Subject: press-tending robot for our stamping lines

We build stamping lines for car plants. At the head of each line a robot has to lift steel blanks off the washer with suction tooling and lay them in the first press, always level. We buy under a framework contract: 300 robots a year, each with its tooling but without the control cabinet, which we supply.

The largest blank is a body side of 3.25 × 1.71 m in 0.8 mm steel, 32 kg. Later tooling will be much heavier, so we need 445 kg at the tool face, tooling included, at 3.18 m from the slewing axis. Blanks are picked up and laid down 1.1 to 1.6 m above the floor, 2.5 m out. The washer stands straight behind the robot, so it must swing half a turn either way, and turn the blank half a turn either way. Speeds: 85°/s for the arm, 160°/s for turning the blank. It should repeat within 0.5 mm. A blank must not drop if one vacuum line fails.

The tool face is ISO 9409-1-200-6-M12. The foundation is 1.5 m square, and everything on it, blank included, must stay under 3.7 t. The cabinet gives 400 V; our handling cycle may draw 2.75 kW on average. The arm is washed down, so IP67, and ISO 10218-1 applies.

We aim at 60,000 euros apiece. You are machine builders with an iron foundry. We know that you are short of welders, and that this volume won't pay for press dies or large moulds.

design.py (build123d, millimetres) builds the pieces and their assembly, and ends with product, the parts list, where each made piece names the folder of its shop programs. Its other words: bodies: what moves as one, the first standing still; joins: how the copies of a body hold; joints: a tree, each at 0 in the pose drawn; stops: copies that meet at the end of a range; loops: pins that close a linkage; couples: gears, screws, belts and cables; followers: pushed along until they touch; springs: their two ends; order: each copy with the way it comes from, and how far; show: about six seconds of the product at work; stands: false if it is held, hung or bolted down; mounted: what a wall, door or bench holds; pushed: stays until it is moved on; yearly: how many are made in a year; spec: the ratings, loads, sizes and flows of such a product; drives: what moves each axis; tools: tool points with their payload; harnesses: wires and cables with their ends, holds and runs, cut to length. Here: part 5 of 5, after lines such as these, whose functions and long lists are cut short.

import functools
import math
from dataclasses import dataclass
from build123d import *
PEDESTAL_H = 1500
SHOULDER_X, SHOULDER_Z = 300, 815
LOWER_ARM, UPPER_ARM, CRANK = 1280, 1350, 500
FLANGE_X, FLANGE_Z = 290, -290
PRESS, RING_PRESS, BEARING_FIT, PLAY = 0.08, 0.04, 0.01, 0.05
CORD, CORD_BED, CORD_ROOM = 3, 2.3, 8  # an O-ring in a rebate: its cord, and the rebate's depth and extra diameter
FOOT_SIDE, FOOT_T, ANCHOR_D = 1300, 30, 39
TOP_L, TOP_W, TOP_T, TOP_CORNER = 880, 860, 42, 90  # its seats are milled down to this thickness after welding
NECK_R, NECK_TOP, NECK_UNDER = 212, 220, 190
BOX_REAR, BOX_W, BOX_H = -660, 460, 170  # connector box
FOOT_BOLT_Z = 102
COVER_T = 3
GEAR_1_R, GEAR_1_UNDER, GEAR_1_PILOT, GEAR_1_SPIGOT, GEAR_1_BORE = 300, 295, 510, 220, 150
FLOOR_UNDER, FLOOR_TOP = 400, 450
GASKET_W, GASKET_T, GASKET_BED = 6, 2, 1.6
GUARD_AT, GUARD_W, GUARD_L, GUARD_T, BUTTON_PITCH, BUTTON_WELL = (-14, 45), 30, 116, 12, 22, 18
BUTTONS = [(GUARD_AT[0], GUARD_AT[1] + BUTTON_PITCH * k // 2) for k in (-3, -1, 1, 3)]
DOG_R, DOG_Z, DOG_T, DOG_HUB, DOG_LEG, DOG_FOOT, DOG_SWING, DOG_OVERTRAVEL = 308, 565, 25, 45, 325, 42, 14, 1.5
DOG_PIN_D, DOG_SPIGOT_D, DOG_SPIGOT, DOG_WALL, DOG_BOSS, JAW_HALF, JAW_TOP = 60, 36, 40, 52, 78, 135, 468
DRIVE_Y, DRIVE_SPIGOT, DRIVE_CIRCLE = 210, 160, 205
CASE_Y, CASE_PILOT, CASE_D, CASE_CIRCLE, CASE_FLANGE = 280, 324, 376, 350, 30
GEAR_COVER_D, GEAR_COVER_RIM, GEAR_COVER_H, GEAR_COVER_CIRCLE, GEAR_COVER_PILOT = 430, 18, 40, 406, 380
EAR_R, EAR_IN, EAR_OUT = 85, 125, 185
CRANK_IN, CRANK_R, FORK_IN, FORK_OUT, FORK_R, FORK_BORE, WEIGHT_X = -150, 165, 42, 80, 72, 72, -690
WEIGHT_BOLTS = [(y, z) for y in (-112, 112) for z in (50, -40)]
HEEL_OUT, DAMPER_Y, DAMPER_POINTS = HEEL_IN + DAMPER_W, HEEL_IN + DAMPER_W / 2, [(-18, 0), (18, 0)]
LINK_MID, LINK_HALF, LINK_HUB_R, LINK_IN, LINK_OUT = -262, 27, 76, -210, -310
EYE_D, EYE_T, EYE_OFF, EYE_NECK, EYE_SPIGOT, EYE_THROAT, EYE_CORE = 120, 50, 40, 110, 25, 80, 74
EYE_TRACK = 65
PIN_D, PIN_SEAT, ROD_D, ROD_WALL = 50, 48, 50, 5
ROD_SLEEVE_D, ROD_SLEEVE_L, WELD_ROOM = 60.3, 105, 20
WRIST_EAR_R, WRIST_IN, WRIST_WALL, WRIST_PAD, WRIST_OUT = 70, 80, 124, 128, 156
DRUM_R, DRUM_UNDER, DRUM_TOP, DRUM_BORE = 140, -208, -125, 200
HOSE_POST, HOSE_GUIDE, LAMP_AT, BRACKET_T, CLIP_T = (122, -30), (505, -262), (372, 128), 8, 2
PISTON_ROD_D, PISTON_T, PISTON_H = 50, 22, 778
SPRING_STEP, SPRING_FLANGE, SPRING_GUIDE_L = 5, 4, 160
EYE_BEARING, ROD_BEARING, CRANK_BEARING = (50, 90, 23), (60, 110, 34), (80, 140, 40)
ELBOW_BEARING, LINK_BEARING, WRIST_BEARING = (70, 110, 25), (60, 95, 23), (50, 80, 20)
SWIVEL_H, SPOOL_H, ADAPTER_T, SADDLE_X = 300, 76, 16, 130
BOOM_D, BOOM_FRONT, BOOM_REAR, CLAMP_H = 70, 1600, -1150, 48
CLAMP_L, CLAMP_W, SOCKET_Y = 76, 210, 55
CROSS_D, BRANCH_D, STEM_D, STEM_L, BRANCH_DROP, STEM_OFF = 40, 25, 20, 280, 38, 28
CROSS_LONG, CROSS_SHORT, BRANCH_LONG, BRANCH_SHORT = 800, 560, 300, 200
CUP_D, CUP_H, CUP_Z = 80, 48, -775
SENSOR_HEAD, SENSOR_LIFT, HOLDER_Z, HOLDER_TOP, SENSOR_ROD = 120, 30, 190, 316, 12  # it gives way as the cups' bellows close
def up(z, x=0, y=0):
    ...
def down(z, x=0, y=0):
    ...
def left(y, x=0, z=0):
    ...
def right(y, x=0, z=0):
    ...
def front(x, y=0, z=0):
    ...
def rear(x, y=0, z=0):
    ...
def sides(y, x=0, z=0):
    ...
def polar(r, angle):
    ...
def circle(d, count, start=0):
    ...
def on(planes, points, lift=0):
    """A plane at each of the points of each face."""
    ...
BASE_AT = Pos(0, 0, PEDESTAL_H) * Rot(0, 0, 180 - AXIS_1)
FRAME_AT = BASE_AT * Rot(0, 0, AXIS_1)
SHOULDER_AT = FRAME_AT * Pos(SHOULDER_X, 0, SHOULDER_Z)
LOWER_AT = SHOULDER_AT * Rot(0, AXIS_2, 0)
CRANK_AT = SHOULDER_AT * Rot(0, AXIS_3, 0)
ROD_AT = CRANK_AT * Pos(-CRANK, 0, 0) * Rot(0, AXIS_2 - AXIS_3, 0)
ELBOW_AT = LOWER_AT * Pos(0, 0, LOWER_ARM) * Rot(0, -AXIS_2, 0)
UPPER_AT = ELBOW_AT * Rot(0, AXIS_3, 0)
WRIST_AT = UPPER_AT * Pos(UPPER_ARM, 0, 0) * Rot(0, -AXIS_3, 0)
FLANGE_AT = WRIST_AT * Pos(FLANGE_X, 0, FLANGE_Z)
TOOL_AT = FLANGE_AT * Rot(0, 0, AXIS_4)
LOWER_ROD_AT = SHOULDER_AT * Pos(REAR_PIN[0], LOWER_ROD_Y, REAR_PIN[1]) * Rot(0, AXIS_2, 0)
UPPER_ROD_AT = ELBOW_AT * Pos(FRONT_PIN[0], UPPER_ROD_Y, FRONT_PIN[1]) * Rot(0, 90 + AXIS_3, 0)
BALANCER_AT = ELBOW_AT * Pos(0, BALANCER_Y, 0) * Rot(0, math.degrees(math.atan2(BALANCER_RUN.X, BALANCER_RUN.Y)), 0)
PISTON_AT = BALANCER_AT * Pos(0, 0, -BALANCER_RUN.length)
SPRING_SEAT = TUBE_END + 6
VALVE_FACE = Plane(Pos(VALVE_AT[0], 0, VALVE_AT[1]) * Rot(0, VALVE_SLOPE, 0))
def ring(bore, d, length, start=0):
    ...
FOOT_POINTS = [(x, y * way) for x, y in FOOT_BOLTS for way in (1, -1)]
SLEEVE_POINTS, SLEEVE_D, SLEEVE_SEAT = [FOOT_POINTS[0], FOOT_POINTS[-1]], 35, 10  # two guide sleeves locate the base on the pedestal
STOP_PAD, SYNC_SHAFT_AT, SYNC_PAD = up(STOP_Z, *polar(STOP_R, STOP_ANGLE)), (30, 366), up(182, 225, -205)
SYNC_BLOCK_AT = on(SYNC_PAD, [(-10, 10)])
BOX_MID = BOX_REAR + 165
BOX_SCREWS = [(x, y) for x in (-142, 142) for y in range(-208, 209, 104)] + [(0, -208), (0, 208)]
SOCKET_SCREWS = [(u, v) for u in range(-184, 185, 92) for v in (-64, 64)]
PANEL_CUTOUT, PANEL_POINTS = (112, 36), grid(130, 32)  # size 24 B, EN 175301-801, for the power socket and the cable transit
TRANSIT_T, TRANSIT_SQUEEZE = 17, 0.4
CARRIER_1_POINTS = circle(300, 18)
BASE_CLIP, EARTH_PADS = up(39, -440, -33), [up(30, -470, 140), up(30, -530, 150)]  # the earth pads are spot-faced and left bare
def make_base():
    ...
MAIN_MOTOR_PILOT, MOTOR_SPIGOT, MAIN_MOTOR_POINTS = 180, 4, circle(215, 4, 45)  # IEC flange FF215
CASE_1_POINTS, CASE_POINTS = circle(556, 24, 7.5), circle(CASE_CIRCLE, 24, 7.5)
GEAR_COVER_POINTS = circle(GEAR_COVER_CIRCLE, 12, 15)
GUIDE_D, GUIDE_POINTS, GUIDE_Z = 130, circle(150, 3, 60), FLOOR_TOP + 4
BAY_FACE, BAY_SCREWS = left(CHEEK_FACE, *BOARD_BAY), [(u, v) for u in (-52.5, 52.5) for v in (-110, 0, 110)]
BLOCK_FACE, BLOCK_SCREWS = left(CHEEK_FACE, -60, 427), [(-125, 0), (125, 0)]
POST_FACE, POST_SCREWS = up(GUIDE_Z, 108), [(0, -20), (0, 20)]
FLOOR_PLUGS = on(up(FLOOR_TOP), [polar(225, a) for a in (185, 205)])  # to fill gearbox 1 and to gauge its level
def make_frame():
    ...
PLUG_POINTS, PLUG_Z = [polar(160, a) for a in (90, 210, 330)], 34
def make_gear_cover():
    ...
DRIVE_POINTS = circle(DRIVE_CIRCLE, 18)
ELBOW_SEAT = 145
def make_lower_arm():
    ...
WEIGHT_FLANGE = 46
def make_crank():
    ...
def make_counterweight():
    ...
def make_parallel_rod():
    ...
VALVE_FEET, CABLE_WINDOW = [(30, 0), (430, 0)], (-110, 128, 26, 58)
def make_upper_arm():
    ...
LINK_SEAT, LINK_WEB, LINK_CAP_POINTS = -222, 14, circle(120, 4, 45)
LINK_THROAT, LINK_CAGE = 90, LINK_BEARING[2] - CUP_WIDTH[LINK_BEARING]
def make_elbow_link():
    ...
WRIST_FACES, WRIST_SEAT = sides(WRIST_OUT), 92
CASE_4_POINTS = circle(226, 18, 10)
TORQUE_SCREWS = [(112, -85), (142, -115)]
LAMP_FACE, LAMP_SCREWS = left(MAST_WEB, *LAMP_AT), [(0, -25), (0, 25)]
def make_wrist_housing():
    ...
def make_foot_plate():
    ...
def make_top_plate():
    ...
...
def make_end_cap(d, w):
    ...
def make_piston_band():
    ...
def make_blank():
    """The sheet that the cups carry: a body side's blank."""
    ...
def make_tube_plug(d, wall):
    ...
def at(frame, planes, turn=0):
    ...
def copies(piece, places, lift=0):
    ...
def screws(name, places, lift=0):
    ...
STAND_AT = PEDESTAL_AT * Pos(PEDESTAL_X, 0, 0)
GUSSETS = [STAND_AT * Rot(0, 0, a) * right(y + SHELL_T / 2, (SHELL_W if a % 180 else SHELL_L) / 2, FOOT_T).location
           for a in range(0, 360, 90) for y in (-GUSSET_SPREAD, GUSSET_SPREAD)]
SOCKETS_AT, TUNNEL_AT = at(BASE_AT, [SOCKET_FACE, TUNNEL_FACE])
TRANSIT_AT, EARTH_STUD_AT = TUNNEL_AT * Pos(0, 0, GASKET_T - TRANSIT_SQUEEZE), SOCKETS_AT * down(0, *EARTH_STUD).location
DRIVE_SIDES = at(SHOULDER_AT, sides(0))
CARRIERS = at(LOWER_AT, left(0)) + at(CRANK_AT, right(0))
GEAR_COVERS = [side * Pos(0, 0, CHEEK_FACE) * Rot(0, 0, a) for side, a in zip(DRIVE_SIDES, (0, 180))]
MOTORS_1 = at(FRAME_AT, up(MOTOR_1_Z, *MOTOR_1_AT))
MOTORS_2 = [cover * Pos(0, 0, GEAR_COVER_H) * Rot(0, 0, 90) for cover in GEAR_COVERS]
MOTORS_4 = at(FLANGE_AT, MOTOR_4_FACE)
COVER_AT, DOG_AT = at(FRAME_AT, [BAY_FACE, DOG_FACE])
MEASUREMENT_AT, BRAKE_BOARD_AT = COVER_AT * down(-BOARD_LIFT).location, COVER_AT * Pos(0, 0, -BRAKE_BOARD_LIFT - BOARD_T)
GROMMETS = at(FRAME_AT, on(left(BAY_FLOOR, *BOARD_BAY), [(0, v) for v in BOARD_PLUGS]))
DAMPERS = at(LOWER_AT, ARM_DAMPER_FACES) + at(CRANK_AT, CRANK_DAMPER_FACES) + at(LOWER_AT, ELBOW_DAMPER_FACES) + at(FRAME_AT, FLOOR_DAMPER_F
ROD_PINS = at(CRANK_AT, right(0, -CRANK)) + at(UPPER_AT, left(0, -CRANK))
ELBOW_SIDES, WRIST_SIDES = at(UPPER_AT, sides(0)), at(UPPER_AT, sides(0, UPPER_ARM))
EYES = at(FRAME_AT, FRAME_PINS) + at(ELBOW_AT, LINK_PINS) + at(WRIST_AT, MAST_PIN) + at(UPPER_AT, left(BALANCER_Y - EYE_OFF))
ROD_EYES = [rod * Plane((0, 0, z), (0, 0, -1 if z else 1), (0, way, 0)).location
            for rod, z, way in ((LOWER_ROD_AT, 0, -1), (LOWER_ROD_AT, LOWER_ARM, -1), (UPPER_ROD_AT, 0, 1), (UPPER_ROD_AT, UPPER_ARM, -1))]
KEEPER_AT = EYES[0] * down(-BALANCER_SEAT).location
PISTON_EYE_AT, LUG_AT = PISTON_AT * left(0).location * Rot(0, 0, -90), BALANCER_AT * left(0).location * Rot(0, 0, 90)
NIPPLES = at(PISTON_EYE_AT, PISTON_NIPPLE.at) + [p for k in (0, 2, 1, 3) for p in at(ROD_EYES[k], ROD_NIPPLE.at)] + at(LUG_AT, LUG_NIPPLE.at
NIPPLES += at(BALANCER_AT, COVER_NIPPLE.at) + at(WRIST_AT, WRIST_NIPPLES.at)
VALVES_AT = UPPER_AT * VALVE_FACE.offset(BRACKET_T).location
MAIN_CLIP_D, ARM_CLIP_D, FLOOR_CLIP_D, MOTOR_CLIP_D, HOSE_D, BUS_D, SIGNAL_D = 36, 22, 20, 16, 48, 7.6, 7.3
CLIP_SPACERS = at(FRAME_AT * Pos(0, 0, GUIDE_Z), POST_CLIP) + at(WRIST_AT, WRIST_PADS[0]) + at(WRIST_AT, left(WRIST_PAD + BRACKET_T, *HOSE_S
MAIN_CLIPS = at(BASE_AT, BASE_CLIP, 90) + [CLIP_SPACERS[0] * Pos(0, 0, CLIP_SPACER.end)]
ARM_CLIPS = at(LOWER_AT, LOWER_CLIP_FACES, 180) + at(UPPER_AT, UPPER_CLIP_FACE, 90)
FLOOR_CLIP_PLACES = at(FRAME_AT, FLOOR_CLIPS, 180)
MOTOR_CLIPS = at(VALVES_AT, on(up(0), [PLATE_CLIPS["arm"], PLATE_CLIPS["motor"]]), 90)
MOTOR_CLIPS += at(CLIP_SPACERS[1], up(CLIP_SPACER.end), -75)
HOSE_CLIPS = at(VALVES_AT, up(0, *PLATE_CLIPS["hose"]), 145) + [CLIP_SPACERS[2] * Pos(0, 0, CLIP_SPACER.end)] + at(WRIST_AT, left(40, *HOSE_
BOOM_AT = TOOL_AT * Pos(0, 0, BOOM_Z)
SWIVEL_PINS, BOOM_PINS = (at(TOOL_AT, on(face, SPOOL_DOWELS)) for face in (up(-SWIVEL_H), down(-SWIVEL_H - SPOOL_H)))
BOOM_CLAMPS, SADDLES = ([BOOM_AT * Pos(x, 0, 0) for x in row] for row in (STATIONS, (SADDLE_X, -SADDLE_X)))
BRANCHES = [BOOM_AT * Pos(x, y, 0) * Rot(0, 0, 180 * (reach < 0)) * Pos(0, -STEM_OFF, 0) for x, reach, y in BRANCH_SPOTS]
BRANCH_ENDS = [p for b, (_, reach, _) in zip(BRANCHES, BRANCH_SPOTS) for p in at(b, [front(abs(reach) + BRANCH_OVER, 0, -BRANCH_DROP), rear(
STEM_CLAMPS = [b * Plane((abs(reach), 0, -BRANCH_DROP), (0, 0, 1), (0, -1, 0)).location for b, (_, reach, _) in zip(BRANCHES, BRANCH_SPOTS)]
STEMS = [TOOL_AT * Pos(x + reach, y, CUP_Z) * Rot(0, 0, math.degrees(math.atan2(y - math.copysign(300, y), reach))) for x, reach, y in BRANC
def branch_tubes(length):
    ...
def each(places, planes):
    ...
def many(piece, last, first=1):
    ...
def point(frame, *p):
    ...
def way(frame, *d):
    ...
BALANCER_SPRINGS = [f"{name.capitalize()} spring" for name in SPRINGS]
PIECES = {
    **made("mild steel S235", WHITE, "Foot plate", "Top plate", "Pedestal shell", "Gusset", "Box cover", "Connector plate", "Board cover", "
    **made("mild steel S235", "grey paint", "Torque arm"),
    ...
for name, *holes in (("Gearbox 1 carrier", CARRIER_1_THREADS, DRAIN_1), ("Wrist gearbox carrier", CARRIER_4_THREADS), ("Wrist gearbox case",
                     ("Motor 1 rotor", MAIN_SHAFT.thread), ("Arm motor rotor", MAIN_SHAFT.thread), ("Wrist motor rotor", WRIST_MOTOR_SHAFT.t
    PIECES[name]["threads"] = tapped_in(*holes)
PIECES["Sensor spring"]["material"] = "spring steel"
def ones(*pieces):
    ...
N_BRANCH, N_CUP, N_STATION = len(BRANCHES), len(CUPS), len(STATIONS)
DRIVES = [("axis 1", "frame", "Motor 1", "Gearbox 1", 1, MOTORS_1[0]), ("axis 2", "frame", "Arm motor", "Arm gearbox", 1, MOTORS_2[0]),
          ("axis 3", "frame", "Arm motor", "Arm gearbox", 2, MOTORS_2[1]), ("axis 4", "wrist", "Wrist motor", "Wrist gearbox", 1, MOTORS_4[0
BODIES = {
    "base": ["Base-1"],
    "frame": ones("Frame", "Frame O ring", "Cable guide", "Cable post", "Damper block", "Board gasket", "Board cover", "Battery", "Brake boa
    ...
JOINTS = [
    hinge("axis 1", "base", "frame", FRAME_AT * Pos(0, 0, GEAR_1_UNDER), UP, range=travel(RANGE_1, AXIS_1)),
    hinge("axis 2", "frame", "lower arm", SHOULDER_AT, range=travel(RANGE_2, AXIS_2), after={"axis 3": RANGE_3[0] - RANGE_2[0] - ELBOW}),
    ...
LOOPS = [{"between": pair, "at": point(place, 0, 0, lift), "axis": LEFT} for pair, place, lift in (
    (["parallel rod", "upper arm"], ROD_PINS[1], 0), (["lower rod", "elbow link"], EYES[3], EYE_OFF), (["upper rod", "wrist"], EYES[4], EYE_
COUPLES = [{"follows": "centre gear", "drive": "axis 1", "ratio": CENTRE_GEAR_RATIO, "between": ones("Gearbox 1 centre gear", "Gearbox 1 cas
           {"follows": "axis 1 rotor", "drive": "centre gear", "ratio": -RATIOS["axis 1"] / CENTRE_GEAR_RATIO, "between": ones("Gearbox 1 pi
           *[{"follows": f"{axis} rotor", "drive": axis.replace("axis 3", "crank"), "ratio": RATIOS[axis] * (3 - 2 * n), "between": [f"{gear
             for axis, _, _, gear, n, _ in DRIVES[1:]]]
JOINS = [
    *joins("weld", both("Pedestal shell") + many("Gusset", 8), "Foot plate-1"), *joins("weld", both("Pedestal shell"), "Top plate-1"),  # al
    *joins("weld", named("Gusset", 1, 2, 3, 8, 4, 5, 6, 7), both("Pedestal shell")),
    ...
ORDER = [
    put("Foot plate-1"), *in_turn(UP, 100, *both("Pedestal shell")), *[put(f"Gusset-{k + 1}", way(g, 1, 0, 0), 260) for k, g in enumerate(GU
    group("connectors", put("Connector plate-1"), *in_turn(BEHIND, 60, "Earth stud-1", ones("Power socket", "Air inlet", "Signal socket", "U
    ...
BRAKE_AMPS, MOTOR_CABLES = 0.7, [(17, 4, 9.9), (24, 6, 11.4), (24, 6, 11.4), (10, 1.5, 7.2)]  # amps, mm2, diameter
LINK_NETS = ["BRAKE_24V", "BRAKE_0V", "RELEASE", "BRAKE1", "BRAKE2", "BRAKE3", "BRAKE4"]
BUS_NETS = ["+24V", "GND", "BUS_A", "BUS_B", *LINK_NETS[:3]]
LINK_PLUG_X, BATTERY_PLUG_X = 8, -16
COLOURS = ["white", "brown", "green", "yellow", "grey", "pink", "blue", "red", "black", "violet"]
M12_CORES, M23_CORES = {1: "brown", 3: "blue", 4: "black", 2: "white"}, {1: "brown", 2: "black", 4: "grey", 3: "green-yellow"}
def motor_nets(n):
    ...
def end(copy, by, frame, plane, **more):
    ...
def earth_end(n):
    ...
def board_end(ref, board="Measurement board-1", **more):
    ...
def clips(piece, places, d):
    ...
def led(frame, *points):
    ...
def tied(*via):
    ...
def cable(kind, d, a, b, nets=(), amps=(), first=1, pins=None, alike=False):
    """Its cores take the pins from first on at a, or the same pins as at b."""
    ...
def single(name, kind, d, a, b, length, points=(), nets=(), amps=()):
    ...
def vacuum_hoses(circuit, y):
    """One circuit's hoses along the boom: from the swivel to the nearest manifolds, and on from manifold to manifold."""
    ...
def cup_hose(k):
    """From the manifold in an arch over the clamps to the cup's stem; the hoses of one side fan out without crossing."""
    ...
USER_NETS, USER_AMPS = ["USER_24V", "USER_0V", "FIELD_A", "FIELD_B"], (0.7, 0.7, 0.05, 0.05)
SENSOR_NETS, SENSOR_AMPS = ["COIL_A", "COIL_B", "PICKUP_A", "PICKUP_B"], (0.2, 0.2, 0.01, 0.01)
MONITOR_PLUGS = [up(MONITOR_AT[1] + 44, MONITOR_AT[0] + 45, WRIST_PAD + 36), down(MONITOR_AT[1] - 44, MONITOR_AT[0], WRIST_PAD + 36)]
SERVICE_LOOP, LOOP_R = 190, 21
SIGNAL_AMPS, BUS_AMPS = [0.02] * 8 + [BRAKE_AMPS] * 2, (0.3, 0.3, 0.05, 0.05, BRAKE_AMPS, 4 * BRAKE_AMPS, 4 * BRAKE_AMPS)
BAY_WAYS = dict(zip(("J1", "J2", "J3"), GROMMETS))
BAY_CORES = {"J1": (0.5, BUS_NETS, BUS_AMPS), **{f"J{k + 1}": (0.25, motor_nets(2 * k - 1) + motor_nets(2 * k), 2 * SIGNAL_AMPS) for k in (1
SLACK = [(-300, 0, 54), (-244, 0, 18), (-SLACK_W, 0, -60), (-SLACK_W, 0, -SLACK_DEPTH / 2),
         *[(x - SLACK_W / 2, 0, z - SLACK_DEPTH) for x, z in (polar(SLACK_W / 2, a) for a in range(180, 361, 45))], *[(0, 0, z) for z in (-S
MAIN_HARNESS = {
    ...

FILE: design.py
    "runs": [tied("power", 225, "Main clip 1"), ["signal", 220, "Main clip 1"], ["user", 235, "Main clip 1"], ["air", 265, "Main clip 1"], ["power", 190, "earth"],
             ["Main clip 1", 101, "braid end"], {"via": ["braid end", 2960, *led(BASE_AT, *SLACK), "Main clip 2"], "cover": "braid"},
             *[["Main clip 2", length, *led(FRAME_AT, (25, 50, z)), point(BAY_WAYS[ref], 0, 0, -46), f"{ref} strip"] for ref, length, z in (("J1", 320, 640), ("J2", 330, 628), ("J3", 335, 616))],
             *[[f"{ref} strip", SERVICE_LOOP, *led(place, *[(*polar(LOOP_R, 60 * k), 20 + 2.5 * k) for k in range(7)]), ref] for ref, place in BAY_WAYS.items()],
             ["Main clip 2", 235, *led(FRAME_AT, (-10, 0, 680)), "motor 1"], ["Main clip 2", 215, *led(FRAME_AT, (-10, 20, 660)), "resolver 1"],
             *[tied("Main clip 2", 460, *led(FRAME_AT, (80, 20 * side, 625), (160, 40 * side, 550), (250, 80 * side, 482)), f"Floor clip {n}") for n, side in ((1, 1), (2, -1))],
             *[{"via": [f"Floor clip {n}", length, *led(FRAME_AT, (275, 320 * side, 484), (SHOULDER_X + x * side, 400 * side, 580), (SHOULDER_X + x * side, 480 * side, 664)), f"{plug} {n + 1}"],
                "cover": "white sleeve"} for n, side in ((1, 1), (2, -1)) for plug, x, length in (("motor", 18, 535), ("resolver", -18, 545))],
             ["Main clip 2", 825, *led(SHOULDER_AT, (-230, -15, -130), (20, -15, 20)), "Arm clip 1"], tied("Arm clip 1", 550, "Arm clip 2"),
             ["Arm clip 2", 705, *led(UPPER_AT, (10, 0, -30), (30, 10, 130)), "Arm clip 3"],
             ["Arm clip 3", 760, *led(UPPER_AT, (450, -15, 130), (720, 25, 90), (778, 42, 150)), "ejectors"],
             ["Arm clip 3", 660, *led(UPPER_AT, (450, 5, 150), (700, 35, 120)), "valves"],
             ["Arm clip 3", 680, *led(UPPER_AT, (450, 25, 205), (590, 38, 232), (660, 52, 266), (720, 110, 262)), "Motor clip 1"], ["Motor clip 1", 170, "Motor clip 2"],
             ["Motor clip 2", 660, *led(WRIST_AT, (-130, 140, 220), (-40, 172, 40)), "Motor clip 3"],
             ["Motor clip 3", 340, *led(WRIST_AT, (290, 205, 5)), "motor 4"], ["Motor clip 3", 325, *led(WRIST_AT, (295, 190, -20)), "resolver 4"],
             ["Motor clip 3", 430, *led(WRIST_AT, (255, 160, 25), (350, 70, 125)), "lamp"]],
    "wires": [["PE", "power.PE", "earth.1", "6 mm2 green-yellow"],
              *[[net, f"{ref}.{k}", f"{ref} strip.{k}", f"{mm2} mm2 {colour}", load] for ref, (mm2, nets, amps) in BAY_CORES.items()
                for k, (net, colour, load) in enumerate(zip(nets, 2 * COLOURS, amps), 1)]],
    "cables": [*[cable(f"4x{mm2} screened PTFE robot cable", d, "power", f"motor {n}", [f"U{n}", f"V{n}", f"W{n}", "PE"], (amps, amps, amps, 0), 4 * n - 3, M23_CORES)
                 for n, (amps, mm2, d) in enumerate(MOTOR_CABLES, 1)],
               *[cable("10x0.25 screened robot cable, twisted pairs", SIGNAL_D, f"J{(n + 3) // 2} strip", f"resolver {n}", motor_nets(n), SIGNAL_AMPS, 11 - 10 * (n % 2)) for n in (1, 2, 3, 4)],
               cable("7x0.5 screened robot cable", BUS_D, "signal", "J1 strip", BUS_NETS, BUS_AMPS),
               cable("4x0.34 screened robot cable", 5.6, "user", "valves", USER_NETS, USER_AMPS, 1, M12_CORES),
               cable("2x0.25 robot cable", 4, "user", "lamp", ["LAMP", "USER_0V"], (0.1, 0.1), 5, M12_CORES), cable("black PU hose 12x8", 12, "air", "ejectors")]}
for late in (*many("Arm clip", 3), "Motor clip-3"):
    MAIN_HARNESS["holds"][late.replace("-", " ")]["after"] = late
DRESS_PACK = {
    "name": "Dress pack",
    "ends": {**{f"circuit {n}": end("Ejector block-1", "fitting", VALVES_AT, port) for n, port in enumerate(twin_ports(EJECTOR_PORTS["vacuum"]), 1)},
             "input": end("Ejector block-1", "M12 4", VALVES_AT, EJECTOR_PORTS["input"]),
             "swivel": end("Swivel stator-1", "fitting", FLANGE_AT, SWIVEL_INLET, pitch=TWIN_PITCH), "monitor": end("Sheet monitor-1", "M12 4", WRIST_AT, MONITOR_PLUGS[0])},
    "holds": clips("Hose clip", HOSE_CLIPS, HOSE_D),
    "runs": [["circuit 1", 119, "Hose clip 1"], ["circuit 2", 134, "Hose clip 1"], ["input", 92, "Hose clip 1"], ["Hose clip 2", 160, "monitor"],
             *[{"via": via, "cover": "conduit 36"} for via in (
                 ["Hose clip 1", 600, *led(WRIST_AT, (10, 200, 90), (40, 225, -80)), "Hose clip 2"],
                 ["Hose clip 2", 800, *led(WRIST_AT, (235, 220, -295), (358, 220, -273), (470, 190, -170)), "Hose clip 3"],
                 ["Hose clip 3", 316, *led(WRIST_AT, (512, 40, -420)), "swivel"])]],
    "cables": [*[cable("black PU hose 14x11", 14, f"circuit {n}", "swivel") for n in (1, 2)],
               cable("4x0.34 screened robot cable", 5.6, "input", "monitor", [*USER_NETS[:2], "ONE_SHEET", "TWO_SHEETS"], (0.3, 0.3, 0.02, 0.02), pins=M12_CORES, alike=True)]}
HARNESSES = [
    MAIN_HARNESS, DRESS_PACK,
    {"name": "Plate earth", "after": "Connector plate screw-1", "runs": [["a", 155, "b"]], "wires": [["PE", "a.1", "b.1", "6 mm2 green-yellow"]],
     "ends": {"a": {**end("Earth stud-1", "ring M6", SOCKETS_AT, right(EARTH_STUD[1], EARTH_STUD[0], -SERRATED_T)), "row": way(EARTH_STUD_AT)}, "b": earth_end(2)}},
    {"name": "Brake link", "after": "Brake board-1", "ends": {"a": board_end("J4"), "b": board_end("J1", "Brake board-1")}, "runs": [["a", 90, "b"]],
     "wires": [[net, f"a.{k}", f"b.{k}", f"AWG22 {colour} silicone", BRAKE_AMPS * (4 if k in (2, 3) else 1)] for k, (net, colour) in enumerate(zip(LINK_NETS, COLOURS), 1)]},
    {"name": "Battery lead", "after": "Measurement board-1", "runs": [["a", 55, "b"]],
     "ends": {"a": end("Battery-1", "lead", COVER_AT, down(-17, BATTERY_PLUG_X, BATTERY_AT[1] + 15)), "b": board_end("J5")},
     "wires": [["BATTERY", "a.1", "b.1", "AWG24 red", 0.01], ["GND", "a.2", "b.2", "AWG24 black", 0.01]]},
    single("Monitor cable", "4x0.34 screened cable", 5.6, end("Sheet monitor-1", "M12 4", WRIST_AT, MONITOR_PLUGS[1]), end("Swivel stator-1", "M12 4", FLANGE_AT, SWIVEL_SOCKET),
           248, led(WRIST_AT, (50, 90, -558)), SENSOR_NETS, SENSOR_AMPS),
    single("Sensor cable", "4x0.34 screened cable", 5.6, end("Swivel rotor-1", "M12 4", TOOL_AT, SWIVEL_OUTLETS[2]), end("Sheet sensor-1", "M12 4", STEMS[-1], up(CUP_H + STEM_L)),
           1375, led(TOOL_AT, (80, -200, -310), (400, -130, -340), (950, -130, -340), (1190, -130, -340)), SENSOR_NETS, SENSOR_AMPS),
    *vacuum_hoses("A", -TWIN_PITCH / 2), *vacuum_hoses("B", TWIN_PITCH / 2),
    *[cup_hose(k) for k in range(N_CUP)]]

if __name__ == "__main__":
    assembly = Compound(children=[
        STAND_AT * make_foot_plate(),  # Foot plate-1
        *copies(make_pedestal_shell(), [STAND_AT, STAND_AT * Rot(0, 0, 180)], FOOT_T),  # Pedestal shell
        *copies(make_gusset(), GUSSETS),  # Gusset
        STAND_AT * Pos(0, 0, PEDESTAL_H - TOP_T) * make_top_plate(),  # Top plate-1
        BASE_AT * make_base(),  # Base-1
        *copies(make_guide_sleeve(), at(BASE_AT, on(up(0), SLEEVE_POINTS))),  # Guide sleeve
        *copies(ring(25, 44, 4), at(BASE_AT, on(up(FOOT_BOLT_Z), FOOT_POINTS))),  # Foot washer
        *copies(bolt(24, 150), at(BASE_AT, on(up(FOOT_BOLT_Z), FOOT_POINTS)), 4),  # Foot bolt
        BASE_AT * STOP_PAD.location * make_stop_pin(),  # Stop pin-1
        DOG_AT * ring(DOG_PIN_D, 75, 1),  # Dog shim-1
        DOG_AT * Pos(0, 0, 1.5) * make_stop_dog(),  # Stop dog-1
        DOG_AT * make_dog_sleeve(),  # Dog sleeve-1
        *screws("Dog screw", [DOG_AT], DOG_SLEEVE.end),  # Dog screw
        *copies(serrated_washer(8, 15), at(BASE_AT, EARTH_PADS)),  # Earth washer
        *screws("Earth screw", at(BASE_AT, EARTH_PADS), SERRATED_T + LUG_THICKNESS),  # Earth screw
        EARTH_STUD_AT * Pos(0, 0, -4) * ring(0, 6, 16),  # Earth stud-1
        EARTH_STUD_AT * serrated_washer(6, 11),  # Earth stud washer-1
        EARTH_STUD_AT * Pos(0, 0, SERRATED_T + LUG_THICKNESS) * plain_nut(6, 10, 5.2),  # Earth nut-1
        BASE_AT * Pos(*SYNC_SHAFT_AT, FOOT_BOLT_Z) * make_calibration_shaft(),  # Calibration shaft-1
        BASE_AT * Pos(*SYNC_SHAFT_AT, FOOT_BOLT_Z) * make_calibration_cap(),  # Calibration cap-1
        *copies(make_calibration_block(), at(BASE_AT, SYNC_BLOCK_AT)),  # Calibration block
        BASE_AT * Pos(BOX_MID, 0, BOX_H) * make_box_cover(),  # Box cover-1
        BASE_AT * Pos(BOX_MID, 0, BOX_H - GASKET_BED) * make_box_gasket(),  # Box gasket-1
        SOCKETS_AT * Pos(0, 0, -GASKET_BED) * make_connector_gasket(),  # Connector gasket-1
        TUNNEL_AT * Pos(0, 0, -TRANSIT_SQUEEZE) * make_transit_gasket(),  # Transit gasket-1
        TRANSIT_AT * make_cable_transit(),  # Cable transit-1
        *screws("Transit screw", at(TRANSIT_AT, on(up(TRANSIT_T), PANEL_POINTS))),  # Transit screw
        *screws("Box cover screw", at(BASE_AT, on(up(BOX_H, BOX_MID), BOX_SCREWS)), COVER_T),  # Box cover screw
        SOCKETS_AT * make_connector_plate(),  # Connector plate-1
        *screws("Connector plate screw", at(SOCKETS_AT, on(up(4), SOCKET_SCREWS))),  # Connector plate screw
        SOCKETS_AT * Pos(*SOCKETS["power"], 4) * make_power_socket(),  # Power socket-1
        *screws("Power socket screw", at(SOCKETS_AT, on(up(9), POWER_SCREWS))),  # Power socket screw
        SOCKETS_AT * Pos(*SOCKETS["signal"], 4) * make_round_socket(19),  # Signal socket-1
        SOCKETS_AT * Pos(*SOCKETS["user"], 4) * make_round_socket(18),  # User socket-1
        SOCKETS_AT * Pos(*SOCKETS["air"], 4) * make_round_socket(12),  # Air inlet-1
        *copies(make_socket_nut(), at(SOCKETS_AT, on(up(-5), [SOCKETS[k] for k in ("signal", "user", "air")]))),  # Socket nut
        BASE_AT * gearbox_1()["carrier"],  # Gearbox 1 carrier-1
        FRAME_AT * gearbox_1()["case"],  # Gearbox 1 case-1
        FRAME_AT * gearbox_1()["lower bearing"],  # Gearbox 1 lower bearing-1
        FRAME_AT * gearbox_1()["upper bearing"],  # Gearbox 1 upper bearing-1
        FRAME_AT * gearbox_1()["pin ring"],  # Gearbox 1 pin ring-1
        FRAME_AT * gearbox_1()["seal"],  # Gearbox 1 seal-1
        FRAME_AT * gearbox_1()["centre gear"],  # Gearbox 1 centre gear-1
        BASE_AT * gearbox_1()["centre bearing"],  # Gearbox 1 centre bearing-1
        *copies(gearbox_1()["pinion"], MOTORS_1),  # Gearbox 1 pinion
        BASE_AT * Pos(0, 0, NECK_TOP + 1.55) * o_ring(370, 4),  # Base O ring-1
        FRAME_AT * Pos(0, 0, FLOOR_UNDER - 1.55) * o_ring(520, 4),  # Frame O ring-1
        *screws("Carrier 1 screw", at(BASE_AT, on(down(NECK_UNDER), CARRIER_1_POINTS))),  # Carrier 1 screw
        FRAME_AT * make_frame(),  # Frame-1
        *screws("Frame screw", at(FRAME_AT, on(down(GEAR_1_UNDER), CASE_1_POINTS))),  # Frame screw
        FRAME_AT * Pos(0, 0, GUIDE_Z) * make_cable_guide(),  # Cable guide-1
        FRAME_AT * Pos(0, 0, GUIDE_Z - CORD_BED / 2) * o_ring(GUIDE_D, CORD),  # Cable guide O ring-1
        *screws("Cable guide screw", at(FRAME_AT, on(up(GUIDE_Z), GUIDE_POINTS)), CABLE_GUIDE.end),  # Cable guide screw
        BASE_AT * Pos(0, 0, NECK_TOP + 6) * seal(GUIDE_D, GEAR_1_BORE, 10),  # Cable guide seal-1
        FRAME_AT * Pos(0, 0, GUIDE_Z) * make_cable_post(),  # Cable post-1
        *screws("Cable post screw", at(FRAME_AT, on(POST_FACE, POST_SCREWS)), POST_T),  # Cable post screw
        FRAME_AT * BLOCK_FACE.location * make_damper_block(),  # Damper block-1
        *screws("Damper block screw", at(FRAME_AT, on(BLOCK_FACE, BLOCK_SCREWS)), BLOCK_T - 13),  # Damper block screw
        *copies(gearbox_2()["carrier"], CARRIERS),  # Arm gearbox carrier
        *copies(gearbox_2()["case"], DRIVE_SIDES),  # Arm gearbox case
        *copies(gearbox_2()["inner bearing"], DRIVE_SIDES),  # Arm gearbox inner bearing
        *copies(gearbox_2()["outer bearing"], DRIVE_SIDES),  # Arm gearbox outer bearing
        *copies(gearbox_2()["pin ring"], DRIVE_SIDES),  # Arm gearbox pin ring
        *copies(gearbox_2()["seal"], DRIVE_SIDES),  # Arm gearbox seal
        *copies(gearbox_2()["pinion"], MOTORS_2),  # Arm gearbox pinion
        *copies(o_ring(240, 4), CARRIERS, DRIVE_Y + 1.55),  # Carrier O ring
        *copies(o_ring(170, 4), CARRIERS, DRIVE_Y + 1.55),  # Spigot O ring
        *copies(o_ring(317, 4), DRIVE_SIDES, CASE_RING),  # Case O ring
        *copies(o_ring(GEAR_COVER_PILOT, CORD), GEAR_COVERS, -CORD_BED / 2),  # Gear cover O ring
        *screws("Case screw", each(DRIVE_SIDES, on(up(CASE_Y + CASE_FLANGE), CASE_POINTS))),  # Case screw
        *screws("Carrier screw", each(CARRIERS, on(up(DRIVE_SCREW_Y), DRIVE_POINTS))),  # Carrier screw
        *copies(make_gear_cover(), GEAR_COVERS),  # Gear cover
        *screws("Gear cover screw", each(GEAR_COVERS, on(up(GEAR_COVER_RIM - 4), GEAR_COVER_POINTS))),  # Gear cover screw
        *copies(set_screw(20, 20), each(GEAR_COVERS, on(up(PLUG_Z), PLUG_POINTS)) + at(FRAME_AT, FLOOR_PLUGS) + at(BASE_AT, DRAIN_1.at)),  # Oil plug
        *copies(set_screw(12, 12), at(FLANGE_AT, PLUGS_4.at)),  # Wrist oil plug
        *copies(o_ring(MAIN_MOTOR_PILOT - 2 * CORD, CORD), MOTORS_1 + MOTORS_2, -MOTOR_SPIGOT - CORD_BED / 2),  # Motor O ring

        *copies(o_ring(MOTOR_4.pilot - 2 * CORD, CORD), MOTORS_4, -MOTOR_SPIGOT - CORD_BED / 2),  # Wrist motor O ring
        *copies(MAIN_SHAFT.make_key(), MOTORS_1 + MOTORS_2),  # Key
        *copies(WRIST_MOTOR_SHAFT.make_key(), MOTORS_4),  # Wrist key
        *screws("Pinion screw", each(MOTORS_1 + MOTORS_2, MAIN_SHAFT.screw_seat)),  # Pinion screw
        *screws("Wrist pinion screw", each(MOTORS_4, WRIST_MOTOR_SHAFT.screw_seat)),  # Wrist pinion screw
        *copies(MOTOR_1.parts()["housing"], MOTORS_1),  # Motor 1 housing
        *copies(MOTOR_1.parts()["cover"], MOTORS_1),  # Motor 1 cover
        *copies(MOTOR_1.parts()["stator"], MOTORS_1),  # Motor 1 stator
        *copies(MOTOR_1.parts()["rotor"], MOTORS_1),  # Motor 1 rotor
        *copies(MOTOR_1.parts()["front bearing"], MOTORS_1),  # Motor 1 front bearing
        *copies(MOTOR_1.parts()["rear bearing"], MOTORS_1),  # Motor 1 rear bearing
        *copies(MOTOR_1.parts()["brake"], MOTORS_1),  # Motor 1 brake
        *copies(MOTOR_1.parts()["resolver"], MOTORS_1),  # Motor 1 resolver
        *copies(MOTOR_2.parts()["housing"], MOTORS_2),  # Arm motor housing
        *copies(MOTOR_2.parts()["cover"], MOTORS_2),  # Arm motor cover
        *copies(MOTOR_2.parts()["stator"], MOTORS_2),  # Arm motor stator
        *copies(MOTOR_2.parts()["rotor"], MOTORS_2),  # Arm motor rotor
        *copies(MOTOR_2.parts()["front bearing"], MOTORS_2),  # Arm motor front bearing
        *copies(MOTOR_2.parts()["rear bearing"], MOTORS_2),  # Arm motor rear bearing
        *copies(MOTOR_2.parts()["brake"], MOTORS_2),  # Arm motor brake
        *copies(MOTOR_2.parts()["resolver"], MOTORS_2),  # Arm motor resolver
        *copies(MOTOR_4.parts()["housing"], MOTORS_4),  # Wrist motor housing
        *copies(MOTOR_4.parts()["cover"], MOTORS_4),  # Wrist motor cover
        *copies(MOTOR_4.parts()["stator"], MOTORS_4),  # Wrist motor stator
        *copies(MOTOR_4.parts()["rotor"], MOTORS_4),  # Wrist motor rotor
        *copies(MOTOR_4.parts()["front bearing"], MOTORS_4),  # Wrist motor front bearing
        *copies(MOTOR_4.parts()["rear bearing"], MOTORS_4),  # Wrist motor rear bearing
        *copies(MOTOR_4.parts()["brake"], MOTORS_4),  # Wrist motor brake
        *copies(MOTOR_4.parts()["resolver"], MOTORS_4),  # Wrist motor resolver
        *screws("Motor screw", each(MOTORS_1 + MOTORS_2, on(up(Motor.FLANGE), MAIN_MOTOR_POINTS))),  # Motor screw
        *screws("Wrist motor screw", each(MOTORS_4, on(up(Motor.FLANGE), circle(MOTOR_4.circle, 4, 45)))),  # Wrist motor screw
        COVER_AT * Pos(0, 0, -GASKET_BED) * make_board_gasket(),  # Board gasket-1
        COVER_AT * make_board_cover(),  # Board cover-1
        *copies(ring(0, 3, 10), at(COVER_AT, [down(4, *p) for p in STUD_POINTS])),  # Board stud
        *screws("Board cover screw", at(COVER_AT, on(up(4), BAY_SCREWS))),  # Board cover screw
        *copies(make_button(), at(COVER_AT, on(up(0), BUTTONS))),  # Button
        COVER_AT * Pos(0, 0, 4) * make_button_guard(),  # Button guard-1
        *screws("Guard screw", at(COVER_AT, on(up(4), GUARD_SCREWS)), GUARD_T),  # Guard screw
        COVER_AT * down(0, *BATTERY_AT).location * make_battery(),  # Battery-1
        *copies(make_board_spacer(BRAKE_BOARD_LIFT), at(COVER_AT, [down(0, *p) for p in BRAKE_BOARD_POINTS])),  # Short board spacer
        *copies(make_board_spacer(BOARD_LIFT), at(COVER_AT, [down(0, *p) for p in BOARD_POINTS])),  # Long board spacer
        BRAKE_BOARD_AT * make_brake_board(),  # Brake board-1
        MEASUREMENT_AT * make_measurement_board(),  # Measurement board-1
        *copies(nylon_nut(3), at(COVER_AT, [down(-2, *p) for p in BATTERY_POINTS])),  # Battery nut
        *screws("Board screw", at(COVER_AT, [down(-BRAKE_BOARD_LIFT, *p) for p in BRAKE_BOARD_POINTS]), BOARD_T),  # Board screw
        *screws("Board screw", at(COVER_AT, [down(-BOARD_LIFT, *p) for p in BOARD_POINTS]), BOARD_T),  # Board screw
        LOWER_AT * make_lower_arm(),  # Lower arm-1
        CRANK_AT * make_crank(),  # Crank-1
        CRANK_AT * left(0).location * make_crank_journal(),  # Crank journal-1
        *copies(bearing(CRANK_BEARING, False), at(LOWER_AT, left(JOURNAL_Y))),  # Crank bearing inner
        *copies(bearing(CRANK_BEARING, True), at(LOWER_AT, left(JOURNAL_Y))),  # Crank bearing outer
        *copies(make_damper(), DAMPERS),  # Damper
        *copies(make_damper_sleeve(), each(DAMPERS, on(up(0), DAMPER_POINTS))),  # Damper sleeve
        *screws("Damper screw", each(DAMPERS, on(up(0), DAMPER_POINTS)), DAMPER_SLEEVE.end),  # Damper screw
        CRANK_AT * make_counterweight(),  # Counterweight-1
        *copies(ring(21, 37, 3), at(CRANK_AT, on(front(WEIGHT_X + WEIGHT_FLANGE), WEIGHT_BOLTS))),  # Counterweight washer
        *copies(bolt(20, 80), at(CRANK_AT, on(front(WEIGHT_X + WEIGHT_FLANGE), WEIGHT_BOLTS)), 3),  # Counterweight bolt
        ROD_AT * make_parallel_rod(),  # Parallel rod-1
        *copies(bearing(ROD_BEARING, False), ROD_PINS, -ROD_BEARING[2] / 2),  # Rod bearing inner
        *copies(bearing(ROD_BEARING, True), ROD_PINS, -ROD_BEARING[2] / 2),  # Rod bearing outer
        *copies(circlip(ROD_BEARING[1]), at(ROD_AT, [left(ROD_BEARING[2] / 2, 0, z) for z in (0, LOWER_ARM)])),  # Rod circlip
        *copies(make_rod_pin(), ROD_PINS),  # Rod pin
        *copies(make_rod_pin_cap(), ROD_PINS),  # Rod pin cap
        *screws("Rod pin screw", ROD_PINS, 74),  # Rod pin screw
        UPPER_AT * make_upper_arm(),  # Upper arm-1
        ELBOW_SIDES[0] * make_balancer_shaft(),  # Balancer shaft-1
        ELBOW_SIDES[1] * make_link_shaft(),  # Link shaft-1
        *copies(make_elbow_bushing(), ELBOW_SIDES),  # Elbow bushing
        *copies(bearing(ELBOW_BEARING, False), ELBOW_SIDES, ELBOW_SEAT),  # Elbow bearing inner
        *copies(bearing(ELBOW_BEARING, True), ELBOW_SIDES, ELBOW_SEAT),  # Elbow bearing outer
        *copies(seal(85, 100, 9), ELBOW_SIDES, EAR_IN + 3),  # Inner elbow seal
        *copies(seal(85, 110, 12), ELBOW_SIDES, EAR_OUT - 13),  # Outer elbow seal
        ELBOW_AT * make_elbow_link(),  # Elbow link-1
        *copies(bearing(LINK_BEARING, False), at(ELBOW_SIDES[1], [down(LINK_BEARING[2] - LINK_SEAT), up(LINK_NUT - LINK_BEARING[2])])),  # Link bearing inner
        *copies(bearing(LINK_BEARING, True), at(ELBOW_SIDES[1], [down(LINK_BEARING[2] - LINK_SEAT), up(LINK_NUT - LINK_BEARING[2])])),  # Link bearing outer
        ELBOW_SIDES[1] * Pos(0, 0, LINK_BEARING[2] - LINK_SEAT) * make_link_spacer(),  # Link spacer-1
        ELBOW_SIDES[1] * Pos(0, 0, -LINK_OUT - CORD_BED / 2) * o_ring(LINK_BEARING[1], CORD),  # Link cap O ring-1
        ELBOW_SIDES[1] * Pos(0, 0, 1 - LINK_IN) * seal(72, LINK_THROAT, 10),  # Link seal-1
        ELBOW_SIDES[1] * Pos(0, 0, LINK_NUT) * lock_nut(60),  # Link nut-1
        ELBOW_AT * right(0).location * make_link_cap(),  # Link cap-1
        *screws("Link cap screw", at(ELBOW_AT, on(right(-LINK_CAP.end), LINK_CAP_POINTS))),  # Link cap screw
        EYES[0] * make_balancer_pin(),  # Balancer pin-1
        KEEPER_AT * make_pin_keeper(),  # Pin keeper-1
        *screws("Keeper screw", [KEEPER_AT], PIN_KEEPER.end),  # Keeper screw
        *copies(make_eye_pin(), EYES[1:5]),  # Eye pin
        *copies(make_eye_spacer(), EYES),  # Eye spacer
        *copies(ring(50.2, 62, WASHER_T), EYES, EYE_INNER - WASHER_T),  # Support washer
        *copies(ring(50.2, 62, WASHER_T), EYES, EYE_OUTER),  # Support washer
        *copies(bearing(EYE_BEARING, False), EYES, EYE_INNER),  # Eye bearing inner
        *copies(bearing(EYE_BEARING, True), EYES, EYE_INNER),  # Eye bearing outer
        *copies(circlip(EYE_BEARING[1]), EYES, EYE_OUTER),  # Eye circlip
        *copies(lock_nut(PIN_D), EYES, EYE_OUTER + WASHER_T),  # Eye nut
        *copies(make_eye_nut_seal(), EYES, EYE_OUTER + WASHER_T),  # Eye nut seal
        *copies(seal(EYE_TRACK, EYE_THROAT, 8), EYES, EYE_OFF - EYE_T / 2 + 1),  # Eye seal
        *copies(make_grease_nipple(), NIPPLES),  # Grease nipple
        *copies(make_rod_eye(), ROD_EYES),  # Rod eye
        LOWER_ROD_AT * make_lower_rod_tube(),  # Lower rod tube-1
        UPPER_ROD_AT * make_upper_rod_tube(),  # Upper rod tube-1
        *copies(make_rod_sleeve(), at(UPPER_ROD_AT, [up(WELD_ROOM), down(UPPER_ARM - WELD_ROOM)])),  # Rod sleeve
        BALANCER_AT * make_balancer_tube(),  # Balancer tube-1
        BALANCER_AT * make_balancer_head(),  # Balancer head-1
        BALANCER_AT * make_end_cover(),  # End cover-1
        BALANCER_AT * make_guide_ring(),  # Guide ring-1
        BALANCER_AT * down(GUIDE_RING.start).location * seal(PISTON_ROD_D, GUIDE_RING_D, WIPER_W),  # Rod wiper-1
        BALANCER_AT * WIPER_FACE.location * circlip(GUIDE_RING_D),  # Guide circlip-1
        BALANCER_AT * HEAD_LOCK.location * set_screw(6, 8),  # Head lock screw-1
        *copies(set_screw(12, 12), at(BALANCER_AT, HEAD_PLUGS)),  # Head plug
        LUG_AT * make_balancer_lug(),  # Balancer lug-1
        BALANCER_AT * Pos(0, 0, SPRING_SEAT) * make_outer_spring(),  # Outer spring-1
        *copies(make_spring_guide(), at(BALANCER_AT, up(SPRING_SEAT)) + at(PISTON_AT, down(PISTON_H)), 2 * SPRING_STEP),  # Spring guide
        PISTON_AT * Pos(0, 0, BAND_Z) * make_piston_band(),  # Piston band-1
        BALANCER_AT * Pos(0, 0, SPRING_SEAT + SPRING_LIFTS["middle"]) * make_middle_spring(),  # Middle spring-1
        BALANCER_AT * Pos(0, 0, SPRING_SEAT + SPRING_LIFTS["inner"]) * make_inner_spring(),  # Inner spring-1
        PISTON_AT * make_piston_rod(),  # Piston rod-1
        PISTON_AT * make_piston(),  # Piston-1
        PISTON_EYE_AT * make_piston_eye(),  # Piston eye-1
        PISTON_AT * Pos(0, 0, PISTON_NUT) * plain_nut(NUT_THREAD, 55, 29),  # Piston nut-1
        WRIST_AT * make_wrist_housing(),  # Wrist housing-1
        *copies(make_wrist_shaft(), WRIST_SIDES),  # Wrist shaft
        *copies(seal(60, 72, 8), WRIST_SIDES, WRIST_IN),  # Wrist seal
        *copies(bearing(WRIST_BEARING, False), each(WRIST_SIDES, [up(WRIST_SEAT), up(WRIST_SEAT + WRIST_PITCH)])),  # Wrist bearing inner
        *copies(bearing(WRIST_BEARING, True), each(WRIST_SIDES, [up(WRIST_SEAT), up(WRIST_SEAT + WRIST_PITCH)])),  # Wrist bearing outer
        *copies(lock_nut(50), WRIST_SIDES, WRIST_NUT),  # Wrist nut
        *copies(make_wrist_spacer(), WRIST_SIDES, WRIST_SEAT),  # Wrist spacer
        *copies(make_cone_spacer(), WRIST_SIDES, WRIST_SEAT),  # Cone spacer
        *screws("Wrist tie screw", WRIST_SIDES[:1], TIE_SEAT),  # Wrist tie screw
        *copies(nylon_nut(12), WRIST_SIDES[1:], TIE_SEAT),  # Wrist tie nut
        *copies(make_end_cap(WRIST_BEARING[1], 10), WRIST_SIDES, WRIST_OUT - 10),  # Wrist cap
        TOOL_AT * gearbox_4()["carrier"],  # Wrist gearbox carrier-1
        FLANGE_AT * gearbox_4()["case"],  # Wrist gearbox case-1
        FLANGE_AT * gearbox_4()["lower bearing"],  # Wrist gearbox lower bearing-1
        FLANGE_AT * gearbox_4()["upper bearing"],  # Wrist gearbox upper bearing-1
        FLANGE_AT * gearbox_4()["pin ring"],  # Wrist gearbox pin ring-1
        FLANGE_AT * gearbox_4()["seal"],  # Wrist gearbox seal-1
        *copies(gearbox_4()["pinion"], MOTORS_4),  # Wrist gearbox pinion
        WRIST_AT * Pos(FLANGE_X, 0, DRUM_UNDER - 1.55) * o_ring(203, 4),  # Wrist O ring-1
        TOOL_AT * Pos(0, 0, CARRIER_4_Z + 1.55) * o_ring(60, 4),  # Disc O ring-1
        *screws("Wrist gearbox screw", at(WRIST_AT, on(down(DRUM_UNDER, FLANGE_X), CASE_4_POINTS)), CASE_4_FLANGE),  # Wrist gearbox screw
        TOOL_AT * make_output_disc(),  # Output disc-1
        *screws("Disc screw", at(TOOL_AT, DISC_SEATS)),  # Disc screw
        WRIST_AT * LAMP_FACE.location * make_lamp(),  # Lamp-1
        *screws("Lamp screw", at(WRIST_AT, on(LAMP_FACE, LAMP_SCREWS)), 4),  # Lamp screw
        UPPER_AT * VALVE_FACE.location * make_valve_plate(),  # Valve plate-1
        *screws("Valve plate screw", at(VALVES_AT, on(up(0), VALVE_FEET))),  # Valve plate screw
        VALVES_AT * make_ejector_block(),  # Ejector block-1
        *screws("Ejector screw", at(VALVES_AT, on(up(8), EJECTOR_SCREWS))),  # Ejector screw
        *copies(make_clip_spacer(), CLIP_SPACERS),  # Clip spacer
        *copies(clip(MAIN_CLIP_D), MAIN_CLIPS),  # Main clip
        *copies(clip(ARM_CLIP_D), ARM_CLIPS),  # Arm clip
        *copies(clip(FLOOR_CLIP_D), FLOOR_CLIP_PLACES),  # Floor clip
        *copies(clip(MOTOR_CLIP_D), MOTOR_CLIPS),  # Motor clip
        *copies(clip(HOSE_D), HOSE_CLIPS),  # Hose clip
        *screws("Clip screw", MAIN_CLIPS[:1] + ARM_CLIPS + FLOOR_CLIP_PLACES, CLIP_T),  # Clip screw
        *screws("Short clip screw", MOTOR_CLIPS[:2] + HOSE_CLIPS[::2], CLIP_T),  # Short clip screw
        *screws("Long clip screw", [MOTOR_CLIPS[2], HOSE_CLIPS[1]], CLIP_T),  # Long clip screw
        *screws("Post clip screw", MAIN_CLIPS[1:], CLIP_T),  # Post clip screw
        CLIP_SPACERS[0] * down(-POST_T).location * nylon_nut(8),  # Post nut-1
        GROMMETS[0] * make_grommet(BUS_D),  # Bus grommet-1
        *copies(make_grommet(2 * SIGNAL_D), GROMMETS[1:]),  # Grommet
        *copies(ring(0, DOWEL_D, 2 * DOWEL_SEAT), SWIVEL_PINS[:1], -DOWEL_SEAT),  # Tool dowel
        *copies(diamond_pin(2 * DOWEL_SEAT, DOWEL_D - 0.03), at(TOOL_AT, down(0, *TOOL_DOWEL)) + SWIVEL_PINS[1:]),  # Tool diamond pin
        *copies(ring(0, DOWEL_D, BOOM_DOWEL_L), BOOM_PINS[:1], -DOWEL_SEAT),  # Boom dowel
        *copies(diamond_pin(BOOM_DOWEL_L, DOWEL_D - PLAY), BOOM_PINS[1:]),  # Boom diamond pin
        TOOL_AT * make_swivel_rotor(),  # Swivel rotor-1
        FLANGE_AT * make_swivel_stator(),  # Swivel stator-1
        *screws("Swivel screw", at(TOOL_AT, [down(-25, *p) for p in TOOL_POINTS])),  # Swivel screw
        WRIST_AT * right(WRIST_PAD + BRACKET_T).location * make_torque_arm(),  # Torque arm-1
        WRIST_AT * right(40).location * make_guide_bar(),  # Guide bar-1
        *screws("Bracket screw", at(WRIST_AT, [left(WRIST_PAD + BRACKET_T, *p) for p in TORQUE_SCREWS + SWIVEL_LUGS] + [left(40, *p) for p in GUIDE_BAR_SCREWS])),  # Bracket screw
        WRIST_AT * left(WRIST_PAD + BRACKET_T, *MONITOR_AT).location * make_sheet_monitor(),  # Sheet monitor-1
        *screws("Monitor screw", at(WRIST_AT, on(left(WRIST_PAD + BRACKET_T, *MONITOR_AT), MONITOR_SCREWS)), 4),  # Monitor screw
        TOOL_AT * Pos(0, 0, -SWIVEL_H - SPOOL_H) * make_adapter_spool(),  # Adapter spool-1
        BOOM_AT * Pos(0, 0, CLAMP_H) * make_adapter_plate(),  # Adapter plate-1
        *copies(ring(10.5, 20, 2), at(BOOM_AT, on(down(CLAMP_H), SPOOL_POINTS))),  # Spool washer
        *screws("Spool screw", at(BOOM_AT, on(down(CLAMP_H), SPOOL_POINTS)), 2),  # Spool screw
        *screws("Saddle screw", at(BOOM_AT, on(down(-CLAMP_H), SADDLE_POINTS))),  # Saddle screw
        BOOM_AT * front(0).location * make_boom(),  # Boom-1
        *copies(make_tube_plug(BOOM_D, BOOM_WALL), at(BOOM_AT, [front(BOOM_FRONT), rear(BOOM_REAR)])),  # Tube plug
        *copies(make_tube_plug(CROSS_D, CROSS_WALL), each(BOOM_CLAMPS[:4], sides(SOCKET_Y + CROSS_LONG)) + at(BOOM_CLAMPS[4], sides(SOCKET_Y + CROSS_SHORT))),  # Cross tube plug
        *copies(make_tube_plug(BRANCH_D, BRANCH_WALL), BRANCH_ENDS),  # Branch plug
        *copies(make_boom_clamp(), BOOM_CLAMPS),  # Boom clamp
        *copies(make_boom_clamp_cap(), each(BOOM_CLAMPS + SADDLES, down(0)) + SADDLES),  # Boom clamp cap
        *screws("Boom clamp screw", each(BOOM_CLAMPS, on(down(-CLAMP_H), CLAMP_POINTS))),  # Boom clamp screw
        *copies(make_cross_tube(), each(BOOM_CLAMPS[:4], sides(0))),  # Cross tube
        *copies(make_short_cross_tube(), at(BOOM_CLAMPS[4], sides(0))),  # Short cross tube
        *copies(make_manifold(), BOOM_CLAMPS, CLAMP_H),  # Manifold
        *screws("Manifold screw", each(BOOM_CLAMPS, on(up(CLAMP_H), MANIFOLD_SCREWS)), 24),  # Manifold screw
        *copies(make_branch_clamp(), BRANCHES),  # Branch clamp
        *copies(make_branch_tube(), branch_tubes(BRANCH_SHORT)),  # Branch tube
        *copies(make_long_branch_tube(), branch_tubes(BRANCH_LONG)),  # Long branch tube
        *copies(make_stem_clamp(), STEM_CLAMPS),  # Stem clamp
        *screws("Long pinch screw", each(BRANCHES, BRANCH_CLAMP.screws[0])),  # Long pinch screw
        *screws("Pinch screw", each(BRANCHES, BRANCH_CLAMP.screws[1]) + each(STEM_CLAMPS, STEM_CLAMP.screws[0]) + each(STEM_CLAMPS, STEM_CLAMP.screws[1])),  # Pinch screw
        *copies(make_stem(), STEMS[:-1], CUP_H),  # Stem
        *copies(make_suction_cup(), STEMS[:-1]),  # Suction cup
        *copies(make_stem_fitting(), STEMS[:-1], CUP_H + STEM_L),  # Stem fitting
        STEMS[-1] * make_sheet_sensor(),  # Sheet sensor-1
        STEMS[-1] * make_sensor_holder(),  # Sensor holder-1
        STEMS[-1] * Pos(0, 0, SENSOR_HEAD) * make_sensor_spring(),  # Sensor spring-1
        TOOL_AT * Pos(0, 0, CUP_Z - 0.8) * make_blank(),  # Blank-1
    ])

product = {
    "name": "Four-axis press-tending robot with suction tooling",
    "yearly": 300,
    "pieces": PIECES,
    "bodies": BODIES,
    "joins": JOINS,
    "joints": JOINTS,
    "loops": LOOPS,
    "couples": COUPLES,
    # The dampers lie 0.5 to 1 degree, and the stop pin 1.5 degrees, past the ends of their axes' ranges, where the controller doesn't go.
    "stops": [{"joint": "stop dog", "at": side * DOG_SWING, "between": ones("Stop dog", "Frame")} for side in (-1, 1)]
    + [{"joint": "sensor lift", "at": lift, "between": ones("Sheet sensor", "Sensor holder")} for lift in (0, SENSOR_LIFT)],
    "followers": [{"joint": "stop dog", "between": ones("Stop dog", "Stop pin"), "pushed": True}],  # its weight brings it back
    "springs": [*[{"copy": copy, "from": ["balancer", point(BALANCER_AT, 0, 0, SPRING_SEAT + seat)], "to": ["piston", point(PISTON_AT, 0, 0, PISTON_H - seat)]}
                  for copy, seat in zip(ones(*BALANCER_SPRINGS), SPRING_LIFTS.values())],
                {"copy": "Sensor spring-1", "from": ["sheet sensor", point(STEMS[-1], 0, 0, SENSOR_HEAD)], "to": ["tool", point(STEMS[-1], 0, 0, HOLDER_Z)]}],
    # With 445 kg at the flange, tooling counted, axis 2 holds up to 6,970 N m (at 75 degrees) beside its balancer, and axis 3 up to 5,630 beside its counterweight; the peak speeds them up.
    "drives": [{"joint": axis, "by": [f"{motor} stator-{n}", f"{motor} rotor-{n}"], "rated": rated, "peak": 2.5 * rated, "speed": speed, "brake": True, **({"with": "axis 2"} if axis == "axis 3" else {})}
               for (axis, _, motor, _, n, _), rated, speed in zip(DRIVES, (4600, 7000, 7000, 1550), (85, 85, 85, 160))],
    "tools": [{"on": "Output disc-1", "at": point(TOOL_AT), "payload_kg": 445}],
    "harnesses": HARNESSES,
    "order": ORDER,
    # The blank is turned 3 m out, where its corners clear the base and its plugs
    "show": [{"move": {"axis 2": 22, "axis 3": -51}, "seconds": 0.9},
             {"move": {"axis 1": 180, "axis 4": -180}, "seconds": 2.3},
             {"move": {"axis 2": 22, "axis 3": -34}, "seconds": 0.6},
             {"move": {"axis 2": 22, "axis 3": -51}, "seconds": 0.6},
             {"move": {"axis 1": 0, "axis 4": 0}, "seconds": 2.3},
             {"move": {"axis 2": 0, "axis 3": 0}, "seconds": 0.9}],
    "stands": False,  # anchored to the floor, in a press cell whose door locks are in the stop circuit
    "mounted": ["Foot plate-1"],
    "spec": {"grams": 3310000, "volts": 400, "watts": 2750, "ip": 67,
             # One of 24 cups; its 0.6 bar are a vacuum
             "flows": [{"of": "air", "bar": 0.6, "in": point(STEMS[1], 0, 0, 8), "out": point(STEMS[1], -18, 0, CUP_H + STEM_L + 20), "bore": 4}]}}
